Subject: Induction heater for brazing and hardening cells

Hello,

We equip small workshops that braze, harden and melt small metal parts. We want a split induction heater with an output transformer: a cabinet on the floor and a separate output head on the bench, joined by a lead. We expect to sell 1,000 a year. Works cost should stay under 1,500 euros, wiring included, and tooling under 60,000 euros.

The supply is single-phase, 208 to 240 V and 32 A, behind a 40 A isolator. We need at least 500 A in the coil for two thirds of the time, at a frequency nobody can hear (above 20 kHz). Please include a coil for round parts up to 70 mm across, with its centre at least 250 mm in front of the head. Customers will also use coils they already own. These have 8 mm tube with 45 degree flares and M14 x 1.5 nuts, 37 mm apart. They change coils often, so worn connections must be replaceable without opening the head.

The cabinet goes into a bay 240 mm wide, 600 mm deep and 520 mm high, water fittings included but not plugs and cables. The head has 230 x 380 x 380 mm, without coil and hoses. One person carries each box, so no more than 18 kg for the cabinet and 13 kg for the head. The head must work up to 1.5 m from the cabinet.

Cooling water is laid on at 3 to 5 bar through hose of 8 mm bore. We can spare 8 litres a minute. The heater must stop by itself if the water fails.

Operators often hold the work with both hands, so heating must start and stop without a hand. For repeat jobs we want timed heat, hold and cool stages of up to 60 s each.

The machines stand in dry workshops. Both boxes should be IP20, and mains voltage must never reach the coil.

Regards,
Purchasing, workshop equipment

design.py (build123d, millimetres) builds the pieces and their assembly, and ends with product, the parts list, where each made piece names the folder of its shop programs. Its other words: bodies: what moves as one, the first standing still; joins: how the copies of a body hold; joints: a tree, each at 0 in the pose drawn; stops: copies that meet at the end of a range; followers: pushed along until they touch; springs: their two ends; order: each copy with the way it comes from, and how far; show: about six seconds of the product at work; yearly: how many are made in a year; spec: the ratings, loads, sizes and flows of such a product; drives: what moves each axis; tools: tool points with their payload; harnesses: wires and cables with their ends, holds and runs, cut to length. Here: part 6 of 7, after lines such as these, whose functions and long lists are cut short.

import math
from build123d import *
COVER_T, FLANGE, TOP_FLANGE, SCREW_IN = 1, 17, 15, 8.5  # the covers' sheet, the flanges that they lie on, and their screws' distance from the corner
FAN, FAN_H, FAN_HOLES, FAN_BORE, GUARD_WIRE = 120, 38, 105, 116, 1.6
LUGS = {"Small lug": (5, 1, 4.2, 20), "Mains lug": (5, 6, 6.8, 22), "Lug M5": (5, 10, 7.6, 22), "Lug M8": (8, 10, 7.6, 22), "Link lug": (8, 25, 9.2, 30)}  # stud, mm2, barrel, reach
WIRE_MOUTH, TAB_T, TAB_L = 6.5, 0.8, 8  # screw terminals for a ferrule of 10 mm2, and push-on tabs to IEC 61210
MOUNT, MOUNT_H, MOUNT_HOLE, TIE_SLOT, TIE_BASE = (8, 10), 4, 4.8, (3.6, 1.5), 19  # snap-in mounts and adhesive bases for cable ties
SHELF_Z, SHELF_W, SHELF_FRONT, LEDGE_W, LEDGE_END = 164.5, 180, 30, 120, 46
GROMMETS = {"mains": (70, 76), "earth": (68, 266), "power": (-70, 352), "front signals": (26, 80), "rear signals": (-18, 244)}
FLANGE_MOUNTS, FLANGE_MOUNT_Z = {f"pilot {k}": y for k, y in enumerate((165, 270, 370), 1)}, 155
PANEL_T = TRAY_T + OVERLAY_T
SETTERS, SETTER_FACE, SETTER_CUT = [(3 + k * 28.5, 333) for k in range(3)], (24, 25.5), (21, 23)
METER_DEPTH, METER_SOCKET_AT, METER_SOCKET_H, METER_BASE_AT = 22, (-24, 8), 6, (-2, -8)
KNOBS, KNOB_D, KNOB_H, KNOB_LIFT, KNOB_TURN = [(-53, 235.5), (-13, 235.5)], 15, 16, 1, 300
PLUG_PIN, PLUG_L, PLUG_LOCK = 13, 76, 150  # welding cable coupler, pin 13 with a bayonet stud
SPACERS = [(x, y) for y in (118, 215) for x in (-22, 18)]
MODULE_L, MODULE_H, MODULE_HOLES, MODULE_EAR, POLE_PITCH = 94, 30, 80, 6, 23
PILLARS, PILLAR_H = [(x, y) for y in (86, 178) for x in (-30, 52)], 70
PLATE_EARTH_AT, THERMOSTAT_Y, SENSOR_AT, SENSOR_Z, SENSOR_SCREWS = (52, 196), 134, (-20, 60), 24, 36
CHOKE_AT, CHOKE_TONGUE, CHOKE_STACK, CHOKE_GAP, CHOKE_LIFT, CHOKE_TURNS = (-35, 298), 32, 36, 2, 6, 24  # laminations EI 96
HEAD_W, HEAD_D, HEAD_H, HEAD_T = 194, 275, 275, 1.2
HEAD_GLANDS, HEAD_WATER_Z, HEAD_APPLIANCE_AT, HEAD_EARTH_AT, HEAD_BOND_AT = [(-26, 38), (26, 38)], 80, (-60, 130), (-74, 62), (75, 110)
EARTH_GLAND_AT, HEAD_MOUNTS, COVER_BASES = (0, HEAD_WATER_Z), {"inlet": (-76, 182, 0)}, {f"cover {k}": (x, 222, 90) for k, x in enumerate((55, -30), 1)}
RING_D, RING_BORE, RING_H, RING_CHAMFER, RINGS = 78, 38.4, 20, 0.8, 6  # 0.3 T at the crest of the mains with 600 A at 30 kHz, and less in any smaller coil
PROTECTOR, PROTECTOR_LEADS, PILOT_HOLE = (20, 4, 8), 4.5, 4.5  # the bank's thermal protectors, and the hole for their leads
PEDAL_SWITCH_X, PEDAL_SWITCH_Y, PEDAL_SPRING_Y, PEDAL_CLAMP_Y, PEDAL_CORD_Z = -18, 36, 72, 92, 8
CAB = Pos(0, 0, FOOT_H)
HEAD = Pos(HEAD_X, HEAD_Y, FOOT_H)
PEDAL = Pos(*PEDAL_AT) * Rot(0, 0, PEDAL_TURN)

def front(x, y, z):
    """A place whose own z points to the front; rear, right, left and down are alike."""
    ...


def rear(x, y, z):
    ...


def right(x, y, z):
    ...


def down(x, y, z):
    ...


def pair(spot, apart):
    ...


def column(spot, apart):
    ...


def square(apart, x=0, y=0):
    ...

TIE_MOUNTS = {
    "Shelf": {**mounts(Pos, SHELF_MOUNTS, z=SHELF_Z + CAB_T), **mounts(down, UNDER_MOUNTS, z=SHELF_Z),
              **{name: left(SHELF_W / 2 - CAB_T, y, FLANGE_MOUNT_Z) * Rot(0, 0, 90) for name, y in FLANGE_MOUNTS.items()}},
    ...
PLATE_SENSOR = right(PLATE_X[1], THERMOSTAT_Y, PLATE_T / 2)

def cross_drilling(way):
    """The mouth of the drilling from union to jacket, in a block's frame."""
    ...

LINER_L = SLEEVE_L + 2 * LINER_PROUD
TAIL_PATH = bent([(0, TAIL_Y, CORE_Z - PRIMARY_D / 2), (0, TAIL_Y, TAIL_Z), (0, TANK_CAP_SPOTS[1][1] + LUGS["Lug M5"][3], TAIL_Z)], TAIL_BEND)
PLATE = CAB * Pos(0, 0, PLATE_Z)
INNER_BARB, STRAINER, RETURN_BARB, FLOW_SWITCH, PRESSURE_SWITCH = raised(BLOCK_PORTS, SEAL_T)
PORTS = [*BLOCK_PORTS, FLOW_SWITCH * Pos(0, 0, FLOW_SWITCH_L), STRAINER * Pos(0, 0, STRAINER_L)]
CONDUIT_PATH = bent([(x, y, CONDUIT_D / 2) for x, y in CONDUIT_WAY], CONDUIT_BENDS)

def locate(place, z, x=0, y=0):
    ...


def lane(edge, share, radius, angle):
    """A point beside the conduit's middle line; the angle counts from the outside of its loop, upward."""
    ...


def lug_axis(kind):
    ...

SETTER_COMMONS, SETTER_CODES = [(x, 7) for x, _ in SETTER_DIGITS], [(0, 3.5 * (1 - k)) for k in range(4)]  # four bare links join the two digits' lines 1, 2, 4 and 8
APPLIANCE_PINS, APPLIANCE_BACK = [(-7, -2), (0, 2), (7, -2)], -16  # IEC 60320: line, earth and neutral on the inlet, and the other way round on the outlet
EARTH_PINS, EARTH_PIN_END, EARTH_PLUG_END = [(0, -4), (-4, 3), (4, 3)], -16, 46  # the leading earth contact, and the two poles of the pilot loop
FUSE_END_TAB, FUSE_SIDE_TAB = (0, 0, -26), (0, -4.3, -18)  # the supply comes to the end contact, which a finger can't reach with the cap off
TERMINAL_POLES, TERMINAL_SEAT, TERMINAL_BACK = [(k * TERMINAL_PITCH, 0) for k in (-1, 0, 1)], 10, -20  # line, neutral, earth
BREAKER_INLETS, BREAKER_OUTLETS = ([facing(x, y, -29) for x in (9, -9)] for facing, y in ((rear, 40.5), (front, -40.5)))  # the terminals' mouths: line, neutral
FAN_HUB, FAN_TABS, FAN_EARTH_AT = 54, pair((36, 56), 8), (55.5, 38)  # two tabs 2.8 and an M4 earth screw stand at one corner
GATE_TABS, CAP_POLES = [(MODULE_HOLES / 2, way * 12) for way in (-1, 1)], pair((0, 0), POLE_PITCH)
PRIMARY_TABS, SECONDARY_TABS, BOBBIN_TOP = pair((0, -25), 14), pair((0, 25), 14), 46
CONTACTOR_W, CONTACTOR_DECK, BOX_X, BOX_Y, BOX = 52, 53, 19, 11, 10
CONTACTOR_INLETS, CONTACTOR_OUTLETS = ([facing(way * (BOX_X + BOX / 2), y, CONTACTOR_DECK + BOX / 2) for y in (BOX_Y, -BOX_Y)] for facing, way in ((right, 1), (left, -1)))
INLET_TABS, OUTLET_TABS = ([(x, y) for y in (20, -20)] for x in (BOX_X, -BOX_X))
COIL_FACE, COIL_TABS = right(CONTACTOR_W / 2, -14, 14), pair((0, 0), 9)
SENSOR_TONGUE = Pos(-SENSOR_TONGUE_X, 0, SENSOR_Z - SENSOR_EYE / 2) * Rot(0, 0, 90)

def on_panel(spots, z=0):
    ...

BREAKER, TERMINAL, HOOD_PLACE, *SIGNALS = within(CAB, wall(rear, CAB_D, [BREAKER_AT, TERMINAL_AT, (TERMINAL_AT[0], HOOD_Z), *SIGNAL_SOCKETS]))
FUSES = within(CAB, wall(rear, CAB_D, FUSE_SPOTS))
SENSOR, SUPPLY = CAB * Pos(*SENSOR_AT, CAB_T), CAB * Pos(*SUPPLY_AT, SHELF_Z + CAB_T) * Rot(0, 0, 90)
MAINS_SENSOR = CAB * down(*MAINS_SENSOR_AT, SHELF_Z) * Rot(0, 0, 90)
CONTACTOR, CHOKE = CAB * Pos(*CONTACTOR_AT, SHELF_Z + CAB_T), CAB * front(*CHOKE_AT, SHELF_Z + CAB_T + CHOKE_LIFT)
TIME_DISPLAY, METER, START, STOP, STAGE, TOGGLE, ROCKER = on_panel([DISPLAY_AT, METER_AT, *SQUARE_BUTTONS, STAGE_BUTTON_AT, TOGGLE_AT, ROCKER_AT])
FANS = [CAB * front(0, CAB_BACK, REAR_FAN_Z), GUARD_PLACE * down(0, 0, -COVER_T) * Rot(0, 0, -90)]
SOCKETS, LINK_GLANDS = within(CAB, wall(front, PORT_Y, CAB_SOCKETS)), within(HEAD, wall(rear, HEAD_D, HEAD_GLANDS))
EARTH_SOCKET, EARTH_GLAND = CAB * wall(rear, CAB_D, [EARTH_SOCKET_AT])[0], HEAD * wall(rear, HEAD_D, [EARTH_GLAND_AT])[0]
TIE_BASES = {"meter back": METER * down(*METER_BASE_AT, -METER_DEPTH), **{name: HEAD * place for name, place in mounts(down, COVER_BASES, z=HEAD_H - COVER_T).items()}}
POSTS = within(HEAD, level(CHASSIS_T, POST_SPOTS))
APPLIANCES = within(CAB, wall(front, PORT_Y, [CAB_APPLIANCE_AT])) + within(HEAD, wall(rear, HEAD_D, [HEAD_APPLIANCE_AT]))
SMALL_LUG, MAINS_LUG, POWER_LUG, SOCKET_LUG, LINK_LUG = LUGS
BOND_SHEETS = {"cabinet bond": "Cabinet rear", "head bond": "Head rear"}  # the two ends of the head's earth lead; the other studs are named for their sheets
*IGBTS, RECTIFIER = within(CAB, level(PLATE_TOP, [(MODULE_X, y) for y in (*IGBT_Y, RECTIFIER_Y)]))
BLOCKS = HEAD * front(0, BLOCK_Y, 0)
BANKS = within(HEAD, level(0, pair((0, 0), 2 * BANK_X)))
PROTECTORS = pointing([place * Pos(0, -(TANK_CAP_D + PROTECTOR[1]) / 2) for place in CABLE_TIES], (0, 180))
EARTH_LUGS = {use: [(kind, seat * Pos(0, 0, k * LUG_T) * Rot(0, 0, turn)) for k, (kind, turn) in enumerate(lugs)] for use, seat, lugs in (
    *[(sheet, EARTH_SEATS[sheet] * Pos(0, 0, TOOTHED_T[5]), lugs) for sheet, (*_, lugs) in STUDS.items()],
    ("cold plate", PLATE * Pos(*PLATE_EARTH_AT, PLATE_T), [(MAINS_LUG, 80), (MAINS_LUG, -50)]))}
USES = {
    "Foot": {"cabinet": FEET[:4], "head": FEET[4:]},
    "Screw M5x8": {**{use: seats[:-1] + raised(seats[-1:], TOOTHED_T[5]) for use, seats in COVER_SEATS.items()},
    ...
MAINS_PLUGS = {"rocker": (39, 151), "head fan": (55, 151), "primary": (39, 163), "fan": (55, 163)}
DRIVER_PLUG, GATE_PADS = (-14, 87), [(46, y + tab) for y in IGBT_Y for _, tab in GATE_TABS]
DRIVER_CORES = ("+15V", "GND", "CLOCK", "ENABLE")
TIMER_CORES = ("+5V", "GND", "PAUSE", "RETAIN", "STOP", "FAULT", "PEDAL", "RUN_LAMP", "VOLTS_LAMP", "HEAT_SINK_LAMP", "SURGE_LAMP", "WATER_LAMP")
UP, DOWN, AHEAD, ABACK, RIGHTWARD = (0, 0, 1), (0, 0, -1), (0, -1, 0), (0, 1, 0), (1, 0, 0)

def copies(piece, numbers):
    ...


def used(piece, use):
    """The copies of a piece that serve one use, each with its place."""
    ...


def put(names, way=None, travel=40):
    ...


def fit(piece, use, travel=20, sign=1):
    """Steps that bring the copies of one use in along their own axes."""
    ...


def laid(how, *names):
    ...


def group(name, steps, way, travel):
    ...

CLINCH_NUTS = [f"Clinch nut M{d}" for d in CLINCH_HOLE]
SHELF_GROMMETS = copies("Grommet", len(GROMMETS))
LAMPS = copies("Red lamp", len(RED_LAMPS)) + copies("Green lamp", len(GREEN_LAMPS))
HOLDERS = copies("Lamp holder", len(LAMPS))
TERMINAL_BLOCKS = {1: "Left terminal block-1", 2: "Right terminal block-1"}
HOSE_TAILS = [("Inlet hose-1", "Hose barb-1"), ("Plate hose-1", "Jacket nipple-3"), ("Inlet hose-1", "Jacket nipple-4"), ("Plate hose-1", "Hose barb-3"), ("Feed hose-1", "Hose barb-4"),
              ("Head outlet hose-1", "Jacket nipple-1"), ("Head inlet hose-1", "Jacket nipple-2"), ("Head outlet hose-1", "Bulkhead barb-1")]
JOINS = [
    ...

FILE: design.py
    *[[name, f"{BOND_SHEETS.get(sheet, sheet)}-1", "press"] for piece in (*CLINCH_NUTS, "Earth stud") for sheet in USES[piece] for name in used(piece, sheet)],
    *[[name, "Control tray-1", "snap"] for name in [*HOLDERS, *copies("Time setter", 3), "Current meter-1", "Power switch-1"]],
    *[[name, holder, "press"] for name, holder in zip(LAMPS, HOLDERS)],  # the holders' sprung fingers grip them
    *[[name, "Timer board-1", "solder"] for name in [*LAMPS, "Time display-1"]],
    ["Stage button-1", "Stage plunger-1", "press"],
    ["Appliance plug-1", "Appliance socket-1", "press"], ["Appliance connector-1", "Appliance inlet-1", "press"],  # plugged in by hand; sprung contacts grip the pins
    *[[name, "Shelf-1", "snap"] for name in SHELF_GROMMETS],
    *[[name, f"{sheet}-1", "snap"] for sheet in TIE_MOUNTS for name in used("Tie mount", sheet)],
    ["Tie base-1", "Current meter-1", "glue"], *[[name, "Head cover-1", "glue"] for name in copies("Tie base", (2, 3))],
    ["Breaker-1", "DIN rail-1", "snap"], ["Fan grille-1", "Guard base-1", "snap"],
    ["Pedal pin-1", "Pedal base-1", "press"], ["Pedal switch-1", "Pedal base-1", "snap"],
    # Silver-brazed by torch
    *[[f"{piece}-{k}", name, "solder"] for k, name in TERMINAL_BLOCKS.items() for piece in ("Block plug", "Union stem")],
    *[[f"{piece}-{k}", "Bridge-1", "solder"] for k in (1, 2) for piece in ("Secondary cylinder", "Jacket sleeve", "Jacket nipple")],
    *[[name, "Work coil-1", "solder"] for name in (*copies("Coil leg", 2), "Lead collar-1")],
    *[[name, "Cooling tube-1", "solder"] for name in used("Jacket nipple", "cold plate")],
    # Soft-soldered with tin-silver, since the ferrite is on by then and would crack at brazing heat; a jig holds both stems on their centres
    *[[f"{piece}-{k}", name, "solder"] for k, name in TERMINAL_BLOCKS.items() for piece in ("Secondary cylinder", "Jacket sleeve")],
    # Bedded in heat-conducting epoxy after the leak test; the secondary stands warm on its bridge, and the resin wicks down inside the rings
    ["Cooling tube-1", "Cold plate-1", "glue"],
    *[[f"Ferrite ring-{k + 1}", f"Secondary cylinder-{k // RINGS + 1}", "glue"] for k in range(2 * RINGS)],
    # Bonded with heat-conducting silicone, with which the winding is then potted in its liners under vacuum
    *[[f"Sleeve liner-{k}", other, "glue"] for k in (1, 2) for other in (f"Jacket sleeve-{k}", "Primary winding-1")],
    # Cemented all round with the rings' epoxy before the winding goes in, so that no path runs under the discs
    *[[f"Sleeve liner-{k}", disc, "glue"] for k in (1, 2) for disc in copies("Winding disc", (2 * k - 1, 2 * k))],
    *[[name, "Rear upright-1", "press"] for name in copies("Tail sleeve", 2)],  # stretched thin to go in
    *[[f"Cable tie-{k}", name, "tie"] for k in (1, 2) for name in (f"Tank capacitor-{2 * k}", f"Thermal protector-{k}")],
    *[join for k, (name, tail) in enumerate(HOSE_TAILS, 1) for join in ([name, tail, "press"], [f"Hose clip-{k}", name, "clamp"])],
    # Pushed in by hand; a toothed collet holds each tube and an O-ring seals it
    *[[name, f"Push-in fitting-{k}", "press"] for name, k in (("Feed hose-1", 1), ("Link hose-1", 1), ("Link hose-1", 2), ("Head inlet hose-1", 2))],
]


# Clinch nuts, studs and standoffs go into the painted sheets before their paint, and are masked
def with_nuts(sheet):
    return [put(f"{sheet}-1"), *(step for piece in CLINCH_NUTS for step in fit(piece, sheet, 10)), *fit("Tie mount", sheet, 10)]


def lug_stack(use):
    names = {kind: iter(used(kind, use)) for kind in LUGS}
    return [put(next(names[kind]), place.z_axis.direction, 20) for kind, place in EARTH_LUGS[use]]


def earth_stack(sheet):
    return [*fit("Toothed washer", sheet), *lug_stack(sheet), *fit("Nut M5", sheet)]


def stud_steps(sheet):
    return fit("Earth stud", sheet, sign=-1)


def module_lugs(use):
    return [*fit(POWER_LUG, use), *fit("Spring washer M5", use), *fit("Screw M5x8", use)]


def bolting(use):
    return [*fit("Spring washer M8", use, 15), *fit("Socket bolt", use, 15)]


def bonding(use):
    return [*fit("Toothed washer", use), *fit("Screw M5x8", use)]


def rear_bonding(use, travel=20):
    return [*fit("Toothed washer M4", use, travel), *fit("Screw M4x8", use, travel)]


def port_seals(*numbers):
    return [put([f"Port washer-{k}", f"Port seal-{k}"], PORTS[k - 1].z_axis.direction, 20) for k in numbers]


def feet_steps(box):
    return [*fit("Foot", box, sign=-1), *fit("Washer M5", box, 30), *fit("Screw M5x12", box, 40)]


def link_ports(k, box, appliance, outward, inward):
    """The fan cord's coupler and the push-in union of the cabinet (1) or the head (2)."""
    return [put(appliance, outward), *fit("Screw M3x8", box), *fit("Nut M3", box, 30),
            *group(f"{box} union", [put([f"Push-in fitting-{k}", *copies("Release ring", (2 * k - 1, 2 * k))]), put(f"Fitting nut-{k}", inward)], outward, 40),
            put(f"Fitting nut-{k + 2}", inward)]


CHASSIS_STEPS = [
    *with_nuts("Cabinet base"), *feet_steps("cabinet"),
    *group("front", [put("Connector plate-1"), *stud_steps("Connector plate"), *[put([f"Power socket-{k}", f"Socket contact-{k}"], AHEAD) for k in (1, 2)],
                     put(copies("Socket nut", 2), ABACK),
                     *link_ports(1, "cabinet", "Appliance socket-1", AHEAD, ABACK), *group("front frame", with_nuts("Cabinet front"), AHEAD, 70),
                     *fit("Screw M5x8", "connector plate"), *fit("Nut M5", "connector plate")], UP, 40),
    *bonding("front floor"),
]
REAR_STEPS = [
    *with_nuts("Cabinet rear"), *stud_steps("Cabinet rear"), *stud_steps("cabinet bond"), put("Earth socket-1", ABACK), put("Fitting nut-6", AHEAD), *earth_stack("cabinet bond"),
    put(["Fan frame-1", "Fan rotor-1"], AHEAD), put("Finger guard-1", AHEAD), *fit("Screw M4x45", "fan", 50), *fit("Toothed washer M4", "fan"), *fit("Nut M4", "fan"),
    put("Inlet bulkhead-1", ABACK), put("Fitting nut-5", AHEAD), *port_seals(1, 2), put("Strainer-1", ABACK), *port_seals(7), *fit("Hose barb", "inlet"), *fit("Hose clip", "inlet"),
    *group("manifold", [put("Manifold-1"), *port_seals(3, 4, 5), put("Flow switch-1", AHEAD), *port_seals(6), *fit("Hose barb", "manifold"), *fit("Hose clip", "manifold"),
                        put("Pressure switch-1", UP)], AHEAD, 60),
    *rear_bonding("manifold"),
    put(copies("Fuse holder", 2) + copies("Signal socket", 2), ABACK), put(copies("Panel nut M12", (3, 4)) + copies("Panel nut M16", 2), AHEAD),
    put("Mains terminal-1", ABACK), *fit("Screw M4x10", "terminal", 35),
    *group("breaker", [*with_nuts("Breaker bracket"), put("DIN rail-1", ABACK, 60), *fit("Screw M4x8", "rail", 60), put(["Breaker-1", "Breaker lever-1"], ABACK, 60)], AHEAD, 50),
    *rear_bonding("bracket"),
]
INVERTER_STEPS = [
    put("Current transformer-1", ABACK), *fit("Screw M4x8", "sensor"), *fit("Nut M4", "sensor", 40),
    put(copies("Plate spacer", len(SPACERS)), UP),
    *group("power stage", [
        put("Cold plate-1"), *group("cooling loop", [put("Cooling tube-1"), *fit("Jacket nipple", "cold plate")], DOWN, 30),
        put("Thermal switch-1", RIGHTWARD), *fit("Hose clip", "cold plate"),
        put([*copies("IGBT module", 2), *copies("IGBT base plate", 2), *copies("IGBT terminal", 6), "Rectifier-1", "Rectifier base plate-1", *copies("Rectifier terminal", 4)], UP),
        *fit("Spring washer M6", "modules", 45), *fit("Screw M6x16", "modules", 45),
        put(copies("Pillar", len(PILLARS)), UP)], UP, 360),
    *fit("Screw M5x35", "cold plate", 40),
    put(copies("Link capacitor", 2) + copies("Link capacitor terminal", 4), UP, 100), *fit("Spring washer M8", "capacitors"), *fit("Nut M8", "capacitors"),
    *fit("Bus spacer", "under"), put("Bus bar-1", UP, 60), put("Bus film-1", UP, 60), put("Bus bar-2", UP, 60), *fit("Bus spacer", "over"),
    put([*copies("Snubber", 2), "Bleed resistor-1"], UP, 60), *fit("Spring washer M5", "bus", 50), *fit("Screw M5x12", "bus", 50),
    *fit(SOCKET_LUG, "sockets", 15), *bolting("sockets"), *module_lugs("output"),
    put("Driver board-1", UP), *fit("Screw M3x8", "driver"),
    *group("shelf", [
        *with_nuts("Shelf"), *stud_steps("Shelf"), *fit("Standoff", "shelf", sign=-1), put(SHELF_GROMMETS, UP),
        put("Mains current transformer-1", DOWN), *fit("Screw M4x8", "mains sensor"), *fit("Nut M4", "mains sensor", 40),
        *group("choke", [
            put("Choke former-1"), *laid("wound", "Choke winding-1"), put("Choke core-1", DOWN, 60), put("Choke yoke-1", UP),
            put("Choke frame-1", AHEAD), put("Choke frame-2", ABACK), *fit("Screw M4x45", "choke", 50), *fit("Locking nut M4", "choke", 30)], UP, 40),
        put(["Control transformer-1", "Contactor-1"], UP, 100), *fit("Screw M4x8", "supply", 100)], ABACK, 420),
    *group("rear", REAR_STEPS, ABACK, 90), *bonding("rear floor"), *fit("Screw M4x8", "shelf"),
    # The lugs under the shelf are screwed down through it, before the control board covers its holes
    *module_lugs("rectifier"), *lug_stack("cold plate"), *fit("Washer M5", "plate lugs"), *fit("Spring washer M5", "plate lugs"), *fit("Screw M5x12", "plate lugs"),
    put("Control board-1", UP, 100), *fit("Screw M3x8", "control"), *earth_stack("Connector plate"), *earth_stack("Shelf"), *earth_stack("Cabinet rear"),
    *laid("threaded", "Plate hose-1", "Inlet hose-1", "Feed hose-1"),
]
PANEL_STEPS = [
    put("Control tray-1"), *fit("Standoff", "tray", sign=-1), *stud_steps("Control tray"), put("Overlay-1", AHEAD),
    put(HOLDERS, AHEAD), put(LAMPS, ABACK),
    put("Timer board-1", ABACK), *fit("Screw M3x8", "timer"), put(["Time display-1", "Time display mask-1"], AHEAD),
    *[put([f"Time setter-{k + 1}", *copies("Setter wheel", range(2 * k + 1, 2 * k + 3)), *copies("Setter key", range(4 * k + 1, 4 * k + 5))], AHEAD, 50) for k in range(3)],
    put(["Current meter-1", "Meter lens-1"], AHEAD), put("Tie base-1", ABACK), put(["Power switch-1", "Power rocker-1"], AHEAD, 50),
    *[put([f"Square switch-{k}", f"Square button-{k}"], AHEAD) for k in (1, 2)], put(copies("Panel nut M12", 2), ABACK),
    *[put([f"Potentiometer-{k}", f"Potentiometer shaft-{k}"], ABACK) for k in (1, 2)],
    put(["Stage switch-1", "Stage plunger-1"], ABACK), put(["Mode switch-1", "Mode lever-1"], ABACK),
    put([*copies("Panel nut M8", 2), *copies("Panel nut M6", 2)], AHEAD), put("Stage button-1", AHEAD),
    *[put([f"Knob-{k}", f"Knob bush-{k}"], AHEAD, 30) for k in (1, 2)], put(copies("Set screw", 2), DOWN, 15),
]
TRANSFORMER_STEPS = [
    put("Bridge-1"), put(copies("Jacket nipple", 2), DOWN), put(copies("Jacket sleeve", 2), AHEAD), put(copies("Secondary cylinder", 2), AHEAD, 150),
    *[put(copies("Ferrite ring", (k, RINGS + k)), AHEAD, 150) for k in range(RINGS, 0, -1)],
    *[step for k, name in TERMINAL_BLOCKS.items() for step in group(f"terminal {k}", [
        put(name), put(f"Block plug-{k}", (BLOCKS * cross_drilling(2 * k - 3)).z_axis.direction, 15), put(f"Union stem-{k}", AHEAD)], AHEAD, 30)],
    put(copies("Sleeve liner", 2), ABACK, LINER_L + 10),
    put(copies("Winding disc", (1, 3)), AHEAD), put(copies("Winding disc", (2, 4)), ABACK), *laid("wound", "Primary winding-1"), *fit("Hose clip", "jackets", 40),
    put(["Front upright-1", "Rear upright-1"], DOWN), *fit("Spring washer M5", "secondary"), *fit("Screw M5x25", "secondary", 30), *laid("threaded", *copies("Tail sleeve", 2)),
]


def bank_steps(k):
    """The left (1) or the right half of the bank."""
    return [put(f"Bank bar-{k}"), put(copies("Tank capacitor", (2 * k - 1, 2 * k)) + copies("Tank capacitor terminal", range(4 * k - 3, 4 * k + 1)), UP), put(f"Bank plate-{k}", UP),
            *fit("Spring washer M5", f"bank {k}"), *fit("Bank bolt", f"bank {k}"), put(f"Thermal protector-{k}", PROTECTORS[k - 1].x_axis.direction), *laid("tied", f"Cable tie-{k}")]


HEAD_STEPS = [
    *with_nuts("Head chassis"), *feet_steps("head"),
    put("Face plate-1", ABACK), *fit("Screw M5x12", "face plate"), *fit("Nut M5", "face plate"),
    put(copies("Link post", len(POSTS)) + copies("Post insert", 2 * len(POSTS)), UP), *bolting("posts"),
    *[step for k in (1, 2) for step in group(f"bank {k}", bank_steps(k), UP, 40)], *bolting("bank"),
    {"group": "transformer", "steps": TRANSFORMER_STEPS}, {"put": ["@transformer"], "path": [[0, TOP_FLANGE, 0], [0, 0, 290]]},
    put(copies("Union washer", 2), AHEAD), put(copies("Coil union", 2), AHEAD), *fit("Spring washer M5", "uprights"), *fit("Screw M5x12", "uprights"),
    *fit(POWER_LUG, "tails", 15), *fit("Spring washer M5", "tails", 15), *fit("Bank bolt", "tails", 15),
    *group("head rear", [
        *with_nuts("Head rear"), *stud_steps("Head rear"), *stud_steps("head bond"), *link_ports(2, "head", "Appliance inlet-1", ABACK, AHEAD), *earth_stack("Head rear"),
        put([*copies("Link gland", 2), "Earth gland-1"], ABACK), put(copies("Link gland nut", 3), AHEAD),
        put("Bulkhead barb-1", ABACK), *fit("Washer M14", "head", 40), *fit("Lock nut", "head", 40), *fit("Hose clip", "head", 40)], ABACK, 60),
    *bonding("head floor"),
    *laid("threaded", "Conduit-1"),  # the link's cables come in it, and are fixed in the head before that is closed
    *fit(LINK_LUG, "link", 15), *fit("Spring washer M8", "link", 15),
    *[{"put": [name], "path": [[0, 0, 20], [HEAD_W, 0, 0]]} for name in used("Link bolt", "link")],
    *earth_stack("head bond"), *laid("threaded", "Head inlet hose-1", "Head outlet hose-1"),
    *group("head cover", [
        put("Head cover-1"), put(copies("Bar handle", 2), UP), put("Handle strap-1", AHEAD), put("Handle strap-2", ABACK), *fit("Screw M5x12", "bar handles"),
        put("Guard base-1", UP), put(["Fan frame-2", "Fan rotor-2"], DOWN, 280), *fit("Sunk screw M4x50", "fan", 55), *fit("Locking nut M4", "fan"),
        put(copies("Tie base", (2, 3)), DOWN)], UP, 290),
    *bonding("head cover"), put("Fan filter-1", UP), put("Fan grille-1", UP), put("Warning label-2", AHEAD), put("Model label-2", RIGHTWARD),
]
PEDAL_STEPS = [
    put("Pedal base-1"), put(["Pedal switch-1", "Pedal plunger-1"], UP), put("Cord clamp-1", UP), *fit("Tapping screw", "clamp", 30),
    put("Pedal spring-1", UP), put("Pedal tread-1", UP), put("Pedal pin-1", PEDAL.x_axis.direction, 75),
    put("Limit sleeve-1", DOWN), put("Washer M3-1", DOWN), put("Limit screw-1", DOWN),  # the screw is driven home on its sleeve, whose length sets the rest position
]

ORDER = [
    *CHASSIS_STEPS, *INVERTER_STEPS,
    *group("control panel", PANEL_STEPS, AHEAD, 70), *fit("Screw M4x8", "tray"), *fit("Nut M4", "tray"), *earth_stack("Control tray"),
    *group("cabinet cover", [put("Cabinet cover-1"), put("Carry handle-1", UP), put("Handle channel-1", AHEAD, 120), put("Handle channel-2", ABACK, 120),
                             *fit("Locking nut M6", "handle", 50), *fit("Washer M6", "handle"), *fit("Screw M6x35", "handle", 40)], UP, 390),
    *bonding("cabinet cover"), put("Warning label-1", AHEAD), put("Model label-1", RIGHTWARD),
    *group("hood", [put("Terminal hood-1"), put("Mains gland-1", DOWN), put("Gland nut-1", UP, 15)], ABACK, 50), *rear_bonding("hood", 55),
    *group("head", HEAD_STEPS, RIGHTWARD, 50),
    *laid("threaded", "Link hose-1"),  # it is drawn through the conduit with the cables, and only pushed home here
    # The tape goes on before the coil is wound, and each nut before its leg is flared and brazed
    *group("coil", [put("Work coil-1"), *laid("wound", "Coil sleeve-1"), {"put": ["Lead collar-1"], "along": "Work coil-1"},
                    put(copies("Coil leg", 2), ABACK), put(copies("Flare nut", 2), ABACK)], AHEAD, 40),
    *[{**put([f"Power plug-{k}", f"Plug pin-{k}"], place.z_axis.direction), "turn": {"at": list(place.position), "axis": list(place.z_axis.direction), "angle": PLUG_LOCK}} for k, place in enumerate(SOCKETS, 1)],
    put("Appliance plug-1", AHEAD), put(["Appliance connector-1", "Signal plug-1", "Earth plug-1"], ABACK),
    *group("pedal", PEDAL_STEPS, AHEAD, 100),
]


# ---------------------------------------------------------------- wiring


def lies(place, z, x=0, y=0):
    return list(locate(place, z, x, y))


def header(board, number, **more):
    return {"board": f"{board} board-1", "ref": f"J{number}", **more}


def terminals(on, by, place, z=0, spots=((0, 0),), out=None, **more):
    """A unit's terminals, numbered from 1, at spots on the level z of its place; the wires leave that face squarely, or along out."""
    pins = [locate(place, z, *spot) for spot in spots]
    return {"on": on, "by": by, "at": list(sum(pins, Vector()) / len(pins)), "out": list(place.z_axis.direction * math.copysign(1, z) if out is None else out),
            "pins": {str(k): list(pin) for k, pin in enumerate(pins, 1)}, **more}


def plugged(plug, socket, by, place, tail, **more):
    return {"on": socket, "drawn": plug, "by": by, "at": lies(place, tail), "out": list(place.z_axis.direction), "after": plug, **more}


def lugged(on, kind, use, k=0, **more):
    """A wire's end in one of the lugs of a use."""
    name, place = list(used(kind, use).items())[k]
    stud, *_, reach = LUGS[kind]
    return plugged(name, on, f"ring M{stud}", place * lug_axis(kind), reach, **more)


def earthed(sheet, kind, k=0, **more):
    return lugged(*used("Earth stud", sheet), kind, sheet, k, **more)


def inline(by, place, mate, **more):
    """One half of a plug pair; its mouth lies at the place, and its wires leave along that place's axis."""
    return {"by": by, "at": list(place.position), "out": list(place.z_axis.direction), "row": list(place.x_axis.direction), "mates": mate, **more}


def on_axis(by, place, z=0, **more):
    """A gland or clamp that grips a cable, the end of its sheath, or a splice."""
    return {"by": by, "at": lies(place, z), "along": list(place.z_axis.direction), **more}


def tie(on, place, rise):
    return {"tie": on, "at": lies(place, rise), "along": list(place.y_axis.direction)}


def ties(d, *names):
    """Ties round a bundle that is d across, on the mounts and bases of these names."""
    return {name: tie(*TIE_POINTS[name], MOUNT_H + d / 2) for name in names}


def fork(at, along, frame=CAB):
    return {"at": list((frame * Pos(at)).position), "along": list(along)}


def run(*via, frame=CAB, **more):
    """Ends and holds by name, with the free lengths between them and the points of the frame that the fitter leads the wires by."""
    return {"via": [list((frame * Pos(step)).position) if isinstance(step, (tuple, Vector)) else step for step in via], **more}


def dressed(*via, **more):
    """A run of single wires that the fitter bends along its points."""
    return run(*via, dressed=True, **more)


def trunk(name, count, **more):
    """A bundle that is drawn straight along a row of numbered ties."""
    places = [TIE_POINTS[f"{name} {k + 1}"][1].position for k in range(count)]
    return dressed(f"{name} 1", *(step for k in range(1, count) for step in (round((places[k] - places[k - 1]).length), f"{name} {k + 1}")), **more)


def wires(start, end, size, amps, nets, colours, first=(1, 1)):
    """A wire for each net, pin by pin from the first at both ends."""
    return [[net, f"{start}.{first[0] + k}", f"{end}.{first[1] + k}", f"{size} {colour}", amps] for k, (net, colour) in enumerate(zip(nets, colours))]


def earth_wire(start, end, mm2, first=(1, 1)):
    return wires(start, end, f"{mm2} mm2 flex", 0, ["PE"], [EARTH], first)


def cable(kind, d, start, end, *cores):
    """A sheathed cable; each core is its net, colour and amps."""
    return {"kind": kind, "d": d, "from": start, "to": end, "cores": [[net, str(k), str(k), colour, amps] for k, (net, colour, amps) in enumerate(cores, 1)]}


def through(grommet, x, y, way, reach=8):
    """The two points that lead a bundle squarely through a grommet, UP or DOWN, so far off its middle."""
    return [Vector(*GROMMETS[grommet], SHELF_Z) + (x, y) + Vector(way) * reach * side for side in (-1, 1)]


def in_conduit(lane_place, start=0):
    """The points of a cable along one lane of the conduit, from start on."""
    steps = round((CONDUIT_PATH.length - start) / 20)
    return [lane(CONDUIT_PATH, 1 - k / steps * (1 - start / CONDUIT_PATH.length), *lane_place) for k in range(steps, -1, -1)]


def coiled(way, d):
    """The points of a cable that is d across: to its coil on the floor, round it with turn on turn, and on."""
    before, (middle, r, first, last), after = way
    step = 30 if last > first else -30
    return [*before, *(Vector(*middle, d / 2 + d * abs(angle - first) / 360) + Vector(r, 0).rotate(Axis.Z, angle) for angle in range(first, last + step, step)), *after]


TIE_POINTS = {**{name: copy for sheet, places in TIE_MOUNTS.items() for name, copy in zip(places, used("Tie mount", sheet).items())},
              **{name: (f"Tie base-{k}", place) for k, (name, place) in enumerate(TIE_BASES.items(), 1)}}
MAINS, EARTH = ("brown", "blue"), "green-yellow"
RAINBOW = ("red", "black", "white", "yellow", "orange", "grey", "violet", "pink", "white", "yellow", "orange", "grey")
POWER_WIRE, HOT_WIRE, TAP_WIRE, MAINS_WIRE, GATE_WIRE = "10 mm2 flex", "10 mm2 silicone", "AWG16 600 V", "0.75 mm2", "0.5 mm2 PTFE"
HOT_WIRE_D, SWITCHED, FLOOR, SHEATH_END = 6.5, ("LINE", "NEUTRAL"), Location(), -13
FAN_PLUG, PILOT_PLUG = HEAD * Pos(-76, 264, 222), HEAD * rear(0, 218, HEAD_WATER_Z)
CHOKE_FACE = -CHOKE_STACK / 2 - 12

POWER_WIRING = [
    # The breaker's screws face the rear panel, so its four wires are fitted before it goes in
    {"name": "Breaker wires", "after": "Breaker-1",
     "ends": {"terminal": terminals("Mains terminal-1", "ferrule", TERMINAL, TERMINAL_BACK, TERMINAL_POLES[:2], after="@breaker"),
              "breaker": terminals("Breaker-1", "ferrule", BREAKER * BREAKER_INLETS[0], 0, [(0, 0), (18, 0)]),
              **{f"breaker {pole}": terminals("Breaker-1", "ferrule", BREAKER * mouth) for pole, mouth in zip("LN", BREAKER_OUTLETS)},
              **{f"contactor {pole}": terminals("Contactor-1", "ferrule", CONTACTOR * mouth, after="@rear") for pole, mouth in zip("LN", CONTACTOR_INLETS)}},
     "runs": [run("terminal", 130, (-20, 378, 332), (15, 388, 360), "breaker", cover="ties"),
              run("breaker L", 75, (36, 401, 226), "contactor L"), run("breaker N", 100, (52, 392, 224), (22, 380, 224), "contactor N")],
     "wires": [*wires("terminal", "breaker", POWER_WIRE, 32, "LN", MAINS),
               *[[f"{pole}1", f"breaker {pole}.1", f"contactor {pole}.1", f"{POWER_WIRE} {colour}", 32] for pole, colour in zip("LN", MAINS)]]},
    # The choke's two leads are brazed to its strip under the outer wrap
    {"name": "Rectifier wires", "after": "@rear",
     "ends": {**{f"contactor {pole}": terminals("Contactor-1", "ferrule", CONTACTOR * mouth) for pole, mouth in zip("LN", CONTACTOR_OUTLETS)},
              "choke start": terminals("Choke winding-1", "lead", CHOKE, CHOKE_FACE, [(-12, 54)]), "choke finish": terminals("Choke winding-1", "lead", CHOKE, CHOKE_FACE, [(10, 30)]),
              **{f"rectifier {pole}": lugged(f"Rectifier terminal-{k + 1}", POWER_LUG, "rectifier", k, fitted_in_place=pole == "N") for k, pole in enumerate("NL")}},
     "holds": {**ties(HOT_WIRE_D, "line"), "sensor": tie("Mains current transformer-1", MAINS_SENSOR * SENSOR_TONGUE, HOT_WIRE_D / 2 + 0.2)},
     "runs": [run("contactor L", 110, (-88, 386, 231), (-80, 362, 237), (-55, 346, 230), "choke start"),
              dressed("choke finish", 150, (-40, 348, 201), (-62, 350, 189), *through("power", 5, -2, DOWN), (-55, 341, 143), (-36, 322, 149), "line"),
              run("line", 110, (-32, 270, 135), (-34, 256, 92), "rectifier L"),
              dressed("contactor N", 140, (-93, 379, 224), (-87, 367, 192), *through("power", -4, 3, DOWN, 11), (-66, 334, 143), "sensor", 125, (-58, 275, 142), (-60, 226, 80), "rectifier N")],
     "wires": [["L2", "contactor L.1", "choke start.1", f"{HOT_WIRE} brown", 32], ["L3", "choke finish.1", "rectifier L.1", f"{HOT_WIRE} brown", 32],
               ["N2", "contactor N.1", "rectifier N.1", f"{HOT_WIRE} blue", 32]]},
    {"name": "Output wires", "after": "Bleed resistor-1",
     "ends": {**{f"module {k + 1}": lugged(f"IGBT terminal-{3 * k + 1}", POWER_LUG, "output", k) for k in (0, 1)},
              **{f"socket {k + 1}": lugged(f"Socket contact-{k + 1}", SOCKET_LUG, "sockets", k, fitted_in_place=k == 1) for k in (0, 1)}},
     "holds": {"sensor": tie("Current transformer-1", SENSOR * SENSOR_TONGUE, HOT_WIRE_D / 2 + 0.2)},
     "runs": [run("module 1", 85, (-75, 82, 82), (-71, 56, 85), "socket 1"), run("module 2", 140, (-76, 105, 61), (-70, 68, 32), "sensor", 85, (12, 54, 30), "socket 2")],
     "wires": [[f"OUT{k}", f"module {k}.1", f"socket {k}.1", f"{HOT_WIRE} red", 50] for k in (1, 2)]},
    # Soldered to the driver board, and pushed onto the modules' tabs before it is set on its pillars
    {"name": "Gate leads", "after": "Bleed resistor-1",
     "ends": {**{f"pads {k}": header("Driver", k + 1, out=list(DOWN)) for k in range(1, 5)},
              **{f"gate {k + 1}": terminals(f"IGBT module-{k // 2 + 1}", "spade 2.8", IGBTS[k // 2], MODULE_H - TAB_L, pair(GATE_TABS[k % 2], 4)) for k in range(4)}},
     "runs": [run(f"pads {k}", 80, (x + 8, y, 108), (x + 22, y, 100), (x + 8, y, 92), (x - 10, y, 91), f"gate {k}", cover="twisted") for k, (x, y) in enumerate(GATE_PADS, 1)],
     "wires": [wire for k in range(1, 5) for wire in wires(f"pads {k}", f"gate {k}", GATE_WIRE, 0.5, (f"GATE{k}", f"EMITTER{k}"), ("yellow", "black"))]},
    {"name": "Earth wires", "after": "@rear",
     "ends": {"terminal": terminals("Mains terminal-1", "ferrule", TERMINAL, TERMINAL_BACK, TERMINAL_POLES[2:]), "rear": earthed("Cabinet rear", POWER_LUG),
              "shelf": earthed("Shelf", MAINS_LUG, 1), "front": earthed("Connector plate", MAINS_LUG),
              **{f"cold plate {k + 1}": lugged("Cold plate-1", MAINS_LUG, "cold plate", k) for k in (0, 1)}},
     "holds": ties(4.8, "floor"),
     "runs": [run("terminal", 95, (-42, 387, 298), (-28, 400, 280), (-30, 420, 270), "rear"), dressed("shelf", 165, (72, 269, 172), (72, 269, 120), (61, 245, 55), "cold plate 1"),
              run("cold plate 2", 95, (80, 161, 38), (83, 142, 14), "floor", 115, (78, 65, 14), (73, 30, 42), "front")],
     "wires": [*earth_wire("terminal", "rear", 10), *earth_wire("shelf", "cold plate 1", 6), *earth_wire("cold plate 2", "front", 6)]},
    {"name": "Rear earth wires", "after": "Earth socket-1",
     "ends": {"socket": terminals("Earth socket-1", "solder", EARTH_SOCKET, EARTH_PIN_END, EARTH_PINS[:1]), "stud 1": earthed("cabinet bond", MAINS_LUG), "stud 2": earthed("cabinet bond", SMALL_LUG),
              "fan": terminals("Fan frame-1", "ring M4", FANS[0], FAN_H, [FAN_EARTH_AT], (0.6, 0, -0.8), row=list(AHEAD), after="Fan frame-1")},
     "runs": [run("socket", 75, (80, 395, 116), (84, 408, 98), "stud 1"), run("fan", 55, (67, 398, 102), (65, 418, 92), "stud 2")],
     "wires": [*earth_wire("socket", "stud 1", 6), *earth_wire("fan", "stud 2", 1)]},
]

MAINS_WIRING = [
    # What the 2 A fuses don't guard is short and has 600 V insulation: their own feed, and the precharge pair, the thickest that its plug takes
    {"name": "Fuse feed", "after": "Control board-1",
     "ends": {**{f"contactor {pole}": terminals("Contactor-1", "spade 6.3", CONTACTOR, CONTACTOR_DECK, [tab]) for pole, tab in zip("LN", INLET_TABS)},
              **{f"fuse {pole}": terminals(f"Fuse holder-{k + 1}", "spade 4.8", FUSES[k] * down(*FUSE_END_TAB)) for k, pole in enumerate("LN")}},
     "runs": [run("contactor L", 100, (-14, 402, 247), (-4, 391, 235), (-4, 388, 214), (-4, 374, 207), "fuse L"), run("contactor N", 90, (-10, 366, 244), (8, 362, 224), (15, 370, 203), "fuse N")],
     "wires": [[f"{pole}1", f"contactor {pole}.1", f"fuse {pole}.1", f"2.5 mm2 600 V {colour}", 0.4] for pole, colour in zip("LN", MAINS)]},
    # Along the shelf's right edge, away from all signals. Each of the board's six like plugs has a number on a marker sleeve
    {"name": "Mains loom", "after": "Control board-1",
     "ends": {**{name: header("Control", k, keyed="numbered marker sleeve") for k, name in enumerate((*MAINS_PLUGS, "contactor", "precharge"), 1)},
              "switch": terminals("Power switch-1", "spade 6.3", ROCKER, -21, square(12), after="@control panel"),
              "outlet": terminals("Appliance socket-1", "spade 4.8", APPLIANCES[0], APPLIANCE_BACK, [APPLIANCE_PINS[k] for k in (2, 0, 1)]),
              "transformer": terminals("Control transformer-1", "spade 6.3", SUPPLY, BOBBIN_TOP, PRIMARY_TABS),
              "fan tabs": terminals("Fan frame-1", "spade 2.8", FANS[0], FAN_H, FAN_TABS),
              "coil": terminals("Contactor-1", "spade 6.3", CONTACTOR * COIL_FACE, 0, COIL_TABS),
              **{f"load {pole}": terminals("Contactor-1", "spade 6.3", CONTACTOR, CONTACTOR_DECK, [tab]) for pole, tab in zip("LN", OUTLET_TABS)},
              **{f"fuse {pole}": terminals(f"Fuse holder-{k + 1}", "spade 4.8", FUSES[k] * down(*FUSE_SIDE_TAB)) for k, pole in enumerate("LN")},
              "rear stud": earthed("Cabinet rear", MAINS_LUG), "shelf stud": earthed("Shelf", MAINS_LUG), "front stud": earthed("Connector plate", SMALL_LUG)},
     "holds": {**ties(7, "loom 1"), **ties(9.6, "loom 2", "loom 3", "loom 4", "loom 5"), **ties(8, "loom 6"), **ties(4.7, "fan tie"), "outlet fork": fork((56, 60, 129), ABACK)},
     "runs": [run("switch", 80, (62, 80, 192), "loom 1", cover="ties"), trunk("loom", 4, cover="ties"), run("loom 4", 53, "loom 5", 78, (12, 414, 177), "loom 6", cover="ties"),
              run("loom 1", 85, (70, 138, 200), (48, 148, 216), "rocker"), run("loom 1", 80, (80, 142, 192), (66, 151, 213), "head fan"),
              run("loom 2", 120, (80, 190, 200), (58, 169, 228), (42, 164, 219), "primary"), run("loom 2", 100, (84, 185, 186), (68, 163, 214), "fan"),
              run("loom 2", 85, (80, 192, 193), (64, 178, 213), "contactor"), run("loom 2", 75, (79, 205, 195), (68, 196, 217), "precharge"),
              dressed("loom 1", 88, (78, 90, 178), *through("mains", 3, 2, DOWN), (66, 73, 138), "outlet fork"),
              run("outlet", 20, "outlet fork", 80, (58, 68, 117), (56, 40, 96), (56, 21, 94), "front stud"),
              run("loom 2", 135, (82, 260, 195), (79, 315, 238), "transformer"),
              dressed("loom 2", 135, (78, 250, 179), *through("earth", 2, -5, DOWN), (62, 256, 148), (45, 268, 152), "fan tie"), run("fan tie", 65, "fan tabs"),
              run("loom 3", 55, (72, 283, 175), (54, 282, 173), "shelf stud"),
              run("loom 5", 60, (24, 388, 174), "coil"), run("loom 5", 70, (12, 394, 178), (-3, 391, 187), "fuse L"), run("loom 5", 50, (30, 394, 182), (19, 390, 190), "fuse N"),
              run("loom 6", 80, (-50, 421, 196), "rear stud"), run("loom 6", 105, (-42, 418, 200), (-46, 418, 238), (-55, 414, 247), "load L"),
              run("loom 6", 135, (-38, 418, 200), (-42, 414, 244), (-54, 385, 252), "load N")],
     "wires": [*[[f"FUSED_{pole}", f"fuse {pole}.1", f"switch.{k}", f"{MAINS_WIRE} {colour}", 0.4] for k, pole, colour in zip((3, 4), "LN", MAINS)],
               *wires("switch", "rocker", MAINS_WIRE, 0.4, SWITCHED, MAINS), *wires("head fan", "outlet", MAINS_WIRE, 0.12, SWITCHED, MAINS),
               *wires("primary", "transformer", MAINS_WIRE, 0.13, SWITCHED, MAINS), *wires("fan", "fan tabs", MAINS_WIRE, 0.12, SWITCHED, MAINS),
               *wires("contactor", "coil", MAINS_WIRE, 0.03, ("CONTACTOR", "NEUTRAL"), ("red", "blue")),
               *[[f"PRECHARGE_{net}", f"precharge.{k}", f"load {net[0]}.1", f"{TAP_WIRE} {colour}", 0.4] for k, net, colour in zip((1, 2), SWITCHED, ("black", "grey"))],
               *earth_wire("rear stud", "shelf stud", 6), *earth_wire("front stud", "outlet", 1, (1, 3))]},
    {"name": "Tray earth", "after": "Control board-1",
     "ends": {"front": earthed("Connector plate", SMALL_LUG, 1), "tray": earthed("Control tray", SMALL_LUG)},
     "holds": ties(2.6, "tray earth"),
     "runs": [dressed("front", 135, (80, 26, 123), (74, 55, 146), *through("mains", -3, -4, UP), (55, 61, 179), "tray earth"), run("tray earth", 55, (2, 40, 181), "tray")],
     "wires": earth_wire("front", "tray", 1)},
]

KEY_TAGS = {"STAGE": ("Stage switch-1", STAGE, -PANEL_T - 19, pair((0, 0), 6)), "START": ("Square switch-1", START, -24, [(3, 0), (0, 0)]),
            "STOP": ("Square switch-2", STOP, -24, [(-3, 0), (0, 0)]), "MODE": ("Mode switch-1", TOGGLE, -PANEL_T - 15, [(0, -4.7), (0, 0)])}
SIGNAL_WIRING = [
    {"name": "Secondary lead", "after": "Control board-1",
     "ends": {"transformer": terminals("Control transformer-1", "spade 4.8", SUPPLY, BOBBIN_TOP, SECONDARY_TABS), "board": header("Control", 7)},
     "runs": [run("transformer", 125, (32, 315, 239), (48, 258, 218), "board", cover="twisted")],
     "wires": wires("transformer", "board", MAINS_WIRE, 1.6, ("AC_IN", "AC2"), ("orange", "orange"))},
    {"name": "Driver lead", "after": "Driver board-1",
     "ends": {"driver": header("Driver", 1), "board": header("Control", 8, after="Control board-1")},
     "runs": [dressed("driver", 115, (0, 86, 145), *through("front signals", -4, 4, UP), (20, 92, 194), (16, 106, 199), "board", cover="twisted")],
     "wires": [*wires("driver", "board", "AWG22", 0.75, DRIVER_CORES[:2], RAINBOW), *wires("driver", "board", "AWG22", 0.01, DRIVER_CORES[2:], RAINBOW[2:], (3, 3))]},
    # Both current transformers come with their leads
    {"name": "Current sensor leads", "after": "Control board-1",
     "ends": {"output sensor": terminals("Current transformer-1", "lead", SENSOR, SENSOR_Z + 13, pair((0, 0), 2)), "output": header("Control", 10, keyed="numbered marker sleeve"),
              "mains sensor": terminals("Mains current transformer-1", "lead", MAINS_SENSOR * right(0, 0, 8), 6, pair((0, 0), 2)), "mains": header("Control", 11, keyed="numbered marker sleeve")},
     "holds": {"pillar": tie("Pillar-1", CAB * front(*PILLARS[0], 90), 4.5), **ties(3, "current")},
     "runs": [run("output sensor", 60, "pillar", 80, (-29, 74, 125), "current", cover="twisted"),
              dressed("current", 105, (16, 73, 153), *through("front signals", -1, -4, UP), (34, 88, 194), (45, 106, 199), "output", cover="twisted"),
              dressed("mains sensor", 100, (-48, 268, 154), *through("rear signals", -4, 6, UP), (-23, 250, 190), "mains", cover="twisted")],
     "wires": [*wires("output sensor", "output", "AWG22", 0.25, ("CT1", "CT2"), ("violet", "white")),
               *wires("mains sensor", "mains", "AWG22", 0.03, ("LINE_CT1", "LINE_CT2"), ("pink", "white"))]},
    # The cold plate's thermal switch lies in series with the earth lead's pilot cores and the bank's two protectors
    {"name": "Thermal loom", "after": "Control board-1",
     "ends": {"board": header("Control", 16, keyed="numbered marker sleeve"), "switch": terminals("Thermal switch-1", "flag 4.8", PLATE * PLATE_SENSOR, 18, pair((0, 0), 9), UP),
              "socket": terminals("Earth socket-1", "solder", EARTH_SOCKET, EARTH_PIN_END, EARTH_PINS[1:])},
     "holds": {**ties(3.7, "thermal", *FLANGE_MOUNTS), "fork": fork((82, 130, 153), ABACK)},
     "runs": [dressed("board", 100, (52, 102, 197), (36, 86, 184), *through("front signals", 5, 3, DOWN), (42, 96, 154), "thermal", 42, "fork", 35, "pilot 1", cover="sleeve"),
              trunk("pilot", 3, cover="sleeve"), run("pilot 3", 50, "socket", cover="sleeve"), run("fork", 115, (85, 137, 130), (84, 134, 80), "switch", cover="sleeve")],
     "wires": [["HOT_CONTACT", "board.1", "switch.1", "AWG22 yellow", 0.01], ["PILOT", "switch.2", "socket.1", "AWG22 white", 0.01], ["GND", "socket.2", "board.2", "AWG22 black", 0.01]]},
    # Pressure switch and flow switch lie in series
    {"name": "Water loom", "after": "Control board-1",
     "ends": {"board": header("Control", 17, keyed="numbered marker sleeve"), "pressure": terminals("Pressure switch-1", "flag 6.3", PRESSURE_SWITCH, 37, pair((0, 0), 9), AHEAD),
              "flow": terminals("Flow switch-1", "lead", FLOW_SWITCH * rear(0, 0, 15), 18, pair((0, 0), 3))},
     "holds": {**ties(3.7, "water 1", "water 2"), "fork": fork((-70, 378, 136), (0.7, -0.7, 0))},
     "runs": [dressed("board", 90, (-13, 250, 190), *through("rear signals", 4, 6, DOWN), (-11, 268, 154), "water 1", 60, "water 2", cover="sleeve"),
              run("water 2", 60, "fork", 50, "flow", cover="sleeve"), run("fork", 30, "pressure")],
     "wires": [["DRY_CONTACT", "board.1", "pressure.1", "AWG22 grey", 0.01], ["PRESSURE", "pressure.2", "flow.1", "AWG22 black", 0.01], ["GND", "flow.2", "board.2", "AWG22 black", 0.01]]},
    {"name": "Socket loom", "after": "Control board-1",
     "ends": {"pedal": header("Control", 18, keyed="numbered marker sleeve"), "remote": header("Control", 14, keyed="numbered marker sleeve"),
              **{f"socket {k}": terminals(f"Signal socket-{k}", "solder", place, -14, pair((0, 0), 6)) for k, place in enumerate(SIGNALS, 1)}},
     "holds": {**ties(4.3, "channel 1", "channel 2")},
     "runs": [dressed("socket 1", 105, (60, 392, 201), (24, 372, 198), "channel 2", cover="sleeve"), dressed("socket 2", 80, (36, 392, 203), (22, 368, 202), "channel 2", cover="sleeve"),
              trunk("channel", 2, cover="sleeve"), run("channel 1", 60, (22, 250, 196), "pedal", cover="twisted"), run("channel 1", 60, (14, 250, 196), "remote", cover="twisted")],
     "wires": [*wires("socket 1", "pedal", "AWG22", 0.01, ("PEDAL_CONTACT", "GND"), ("red", "black")), *wires("socket 2", "remote", "AWG22", 0.01, ("REMOTE_IN", "GND"), ("orange", "black"))]},
    # Soldered and plugged on the bench, before the panel goes in
    {"name": "Panel leads", "after": "Stage button-1",
     "ends": {**{f"setter {k}": terminals(f"Time setter-{k}", "solder", place, -32.5, SETTER_COMMONS + SETTER_CODES) for k, place in enumerate(on_panel(SETTERS), 1)},
              **{f"time {k}": header("Timer", k + 1, keyed="each stands under its setter") for k in (1, 2, 3)},
              **{f"{net.lower()} key": terminals(on, "solder", *tags) for net, (on, *tags) in KEY_TAGS.items()},
              **{net.lower(): header("Timer", k, keyed="wire colour") for k, net in enumerate(KEY_TAGS, 5)}},
     "runs": [*[run(f"setter {k}", 60, (x - 2, 74, z - 9), f"time {k}") for k, (x, z) in enumerate(SETTERS, 1)],
              run("stage key", 75, (26, 60, 258), "stage", cover="twisted"), run("start key", 55, (32, 59, 272), "start", cover="twisted"),
              run("stop key", 85, (42, 70, 278), "stop", cover="twisted"), run("mode key", 110, (52, 78, 266), "mode", cover="twisted")],
     "wires": [*[wire for k, lines in enumerate(("AB", "CD", "EF"), 1)
                 for wire in wires(f"setter {k}", f"time {k}", "AWG26", 0.01, [*(f"LINE_{line}" for line in lines), *(f"CODE{weight}" for weight in (1, 2, 4, 8))], RAINBOW)],
               *[wire for net, colour in zip(KEY_TAGS, RAINBOW[2:]) for wire in wires(f"{net.lower()} key", net.lower(), "AWG24", 0.01, (net, "GND"), (colour, "black"))]]},
    # It stays with the panel, and parts from the control board by four plugs
    {"name": "Panel loom", "after": "Stage button-1",
     "ends": {"timer board": header("Timer", 1),
              "meter socket": {"on": "Current meter-1", "by": "JST PH 3", "at": lies(METER, -METER_DEPTH - METER_SOCKET_H, *METER_SOCKET_AT), "out": list(ABACK), "row": list(RIGHTWARD)},
              **{f"knob {k}": terminals(f"Potentiometer-{k}", "solder", place, -PANEL_T - 5, [(x, -16) for x in (-5, 0, 5)]) for k, place in enumerate(on_panel(KNOBS), 1)},
              **{name: header("Control", k, after="@control panel") for name, k in (("timer", 9), ("meter", 15))},
              **{name: header("Control", k, after="@control panel", keyed="each stands behind its knob") for name, k in (("heat", 12), ("retain", 13))}},
     "holds": {**ties(4.6, "meter back"), "panel": {**ties(6, "panel")["panel"], "after": "@control panel"}, "fork": fork((-35, 52, 203), DOWN)},
     "runs": [run("timer board", 55, (-32, 60, 299), "meter back", 70, "fork", 43, "panel", 100, (-25, 100, 200), (-4, 119, 210), "timer", cover="ties"),
              run("meter socket", 50, (-48, 61, 292), (-37, 54, 290), "meter back"), run("knob 1", 40, "fork", cover="twisted"), run("knob 2", 40, "fork", cover="twisted"),
              run("panel", 60, (-52, 102, 196), "heat", cover="twisted"), run("panel", 60, (-20, 104, 194), "retain", cover="twisted"),
              run("panel", 75, (-46, 100, 192), (-52, 118, 200), "meter", cover="twisted")],
     "wires": [*wires("timer board", "timer", "AWG26", 0.1, TIMER_CORES, RAINBOW), *wires("meter socket", "meter", "AWG26", 0.06, ("+5V", "GND", "METER"), RAINBOW),
               *wires("knob 1", "heat", "AWG24", 0.01, ("KNOB_LOW", "HEAT_WIPER", "KNOB_HIGH"), ("black", "white", "red")),
               *wires("knob 2", "retain", "AWG24", 0.01, ("KNOB_LOW", "RETAIN_WIPER", "KNOB_HIGH"), ("black", "yellow", "red"))]},
]

HEAD_WIRING = [
    # The winding's own litz wire; its lugs are crimped and soldered on once the sleeves are through the upright
    {"name": "Primary tails", "after": "Tail sleeve-2",
     "ends": {**{f"winding {k}": terminals("Primary winding-1", "lead", bank * down(*(TAIL_PATH @ 0))) for k, bank in enumerate(BANKS, 1)},
              **{f"bank {k + 1}": lugged(f"Bank plate-{k + 1}", POWER_LUG, "tails", k, fitted_in_place=True) for k in (0, 1)}},
     "runs": [dressed(f"winding {k}", round(TAIL_PATH.length), *(TAIL_PATH @ (step / 10) for step in range(1, 10)), f"bank {k}", frame=bank) for k, bank in enumerate(BANKS, 1)],
     "wires": [[f"PRIMARY{k}", f"winding {k}.1", f"bank {k}.1", "10 mm2 PTFE white", 50] for k in (1, 2)]},
    {"name": "Protector leads", "after": "@transformer",
     "ends": {**{f"protector {k}": terminals(f"Thermal protector-{k}", "lead", place * right(0, 0, 0), PROTECTOR[0] / 2, column((0, 0), PROTECTOR_LEADS)) for k, place in enumerate(PROTECTORS, 1)},
              "splice": on_axis("splice", HEAD * rear(0, 162, 62)), "plug": inline("Micro-Fit 2", PILOT_PLUG * down(0, 0, 0), "Link.pilot", fitted_in_place=True)},
     "holds": {"fork": fork((0, 136, 65), ABACK, HEAD)},
     "runs": [dressed("protector 1", 24, "fork", 76, (0, 178, HEAD_WATER_Z), "plug", frame=HEAD, cover="white sleeve"), dressed("protector 2", 24, "fork", 26, "splice", cover="white sleeve")],
     "wires": [[net, start, end, "AWG22 PTFE white", 0.01] for net, start, end in (
         ("PILOT", "plug.1", "protector 1.1"), ("BANK", "protector 1.2", "splice.1"), ("BANK", "splice.1", "protector 2.2"), ("GND", "protector 2.1", "plug.2"))]},
    {"name": "Inlet lead", "after": "Appliance inlet-1",
     "ends": {"tabs": terminals("Appliance inlet-1", "spade 4.8", APPLIANCES[1], APPLIANCE_BACK, [APPLIANCE_PINS[k] for k in (0, 2, 1)]),
              "stud 1": earthed("Head rear", SMALL_LUG), "stud 2": earthed("Head rear", SMALL_LUG, 1), "plug": inline("Mini-Fit 1x3", FAN_PLUG * down(0, 0, 0), "Head fan lead.plug")},
     "holds": {**ties(5, "inlet"), "fork": fork((-78, 236, 132), (-1, 0, 0), HEAD)},
     "runs": [run("tabs", 27, (-66, 235, 130), "fork", 62, (-85, 252, 150), "inlet", 29, "plug", frame=HEAD),
              run("fork", 70, (-82, 246, 112), (-64, 266, 92), "stud 1", frame=HEAD), run("inlet", 105, (-84, 260, 130), "stud 2", frame=HEAD)],
     "wires": [*wires("tabs", "plug", MAINS_WIRE, 0.12, SWITCHED, MAINS), *earth_wire("tabs", "stud 1", 1, (3, 1)), *earth_wire("stud 2", "plug", 1, (1, 3))]},
    # It stays with the cover, and crosses behind the fan with the slack to be plugged while the cover is held 80 up
    {"name": "Head fan lead", "after": "Tie base-3",
     "ends": {"tabs": terminals("Fan frame-2", "flag 2.8", FANS[1], FAN_H + TAB_L / 2, FAN_TABS, RIGHTWARD),
              "frame": terminals("Fan frame-2", "ring M4", FANS[1], FAN_H, [FAN_EARTH_AT], ABACK, row=list(DOWN)), "plug": inline("Mini-Fit 1x3", FAN_PLUG, "Inlet lead.plug")},
     "holds": ties(5.4, *COVER_BASES),
     "runs": [run("tabs", 80, (78, 184, 238), (80, 212, 260), "cover 1", frame=HEAD), run("frame", 70, (52, 218, 240), (74, 224, 254), "cover 1", frame=HEAD),
              trunk("cover", 2, cover="sleeve"), run("cover 2", 135, (-58, 216, 262), (-78, 208, 240), (-82, 228, 232), (-78, 252, 256), "plug", frame=HEAD, cover="sleeve")],
     "wires": [*wires("plug", "tabs", "0.75 mm2 silicone", 0.12, SWITCHED, MAINS), ["PE", "plug.3", "frame.1", f"1 mm2 silicone {EARTH}", 0]]},
]

PEDAL_AXIS = PEDAL * rear(0, 0, PEDAL_CORD_Z)
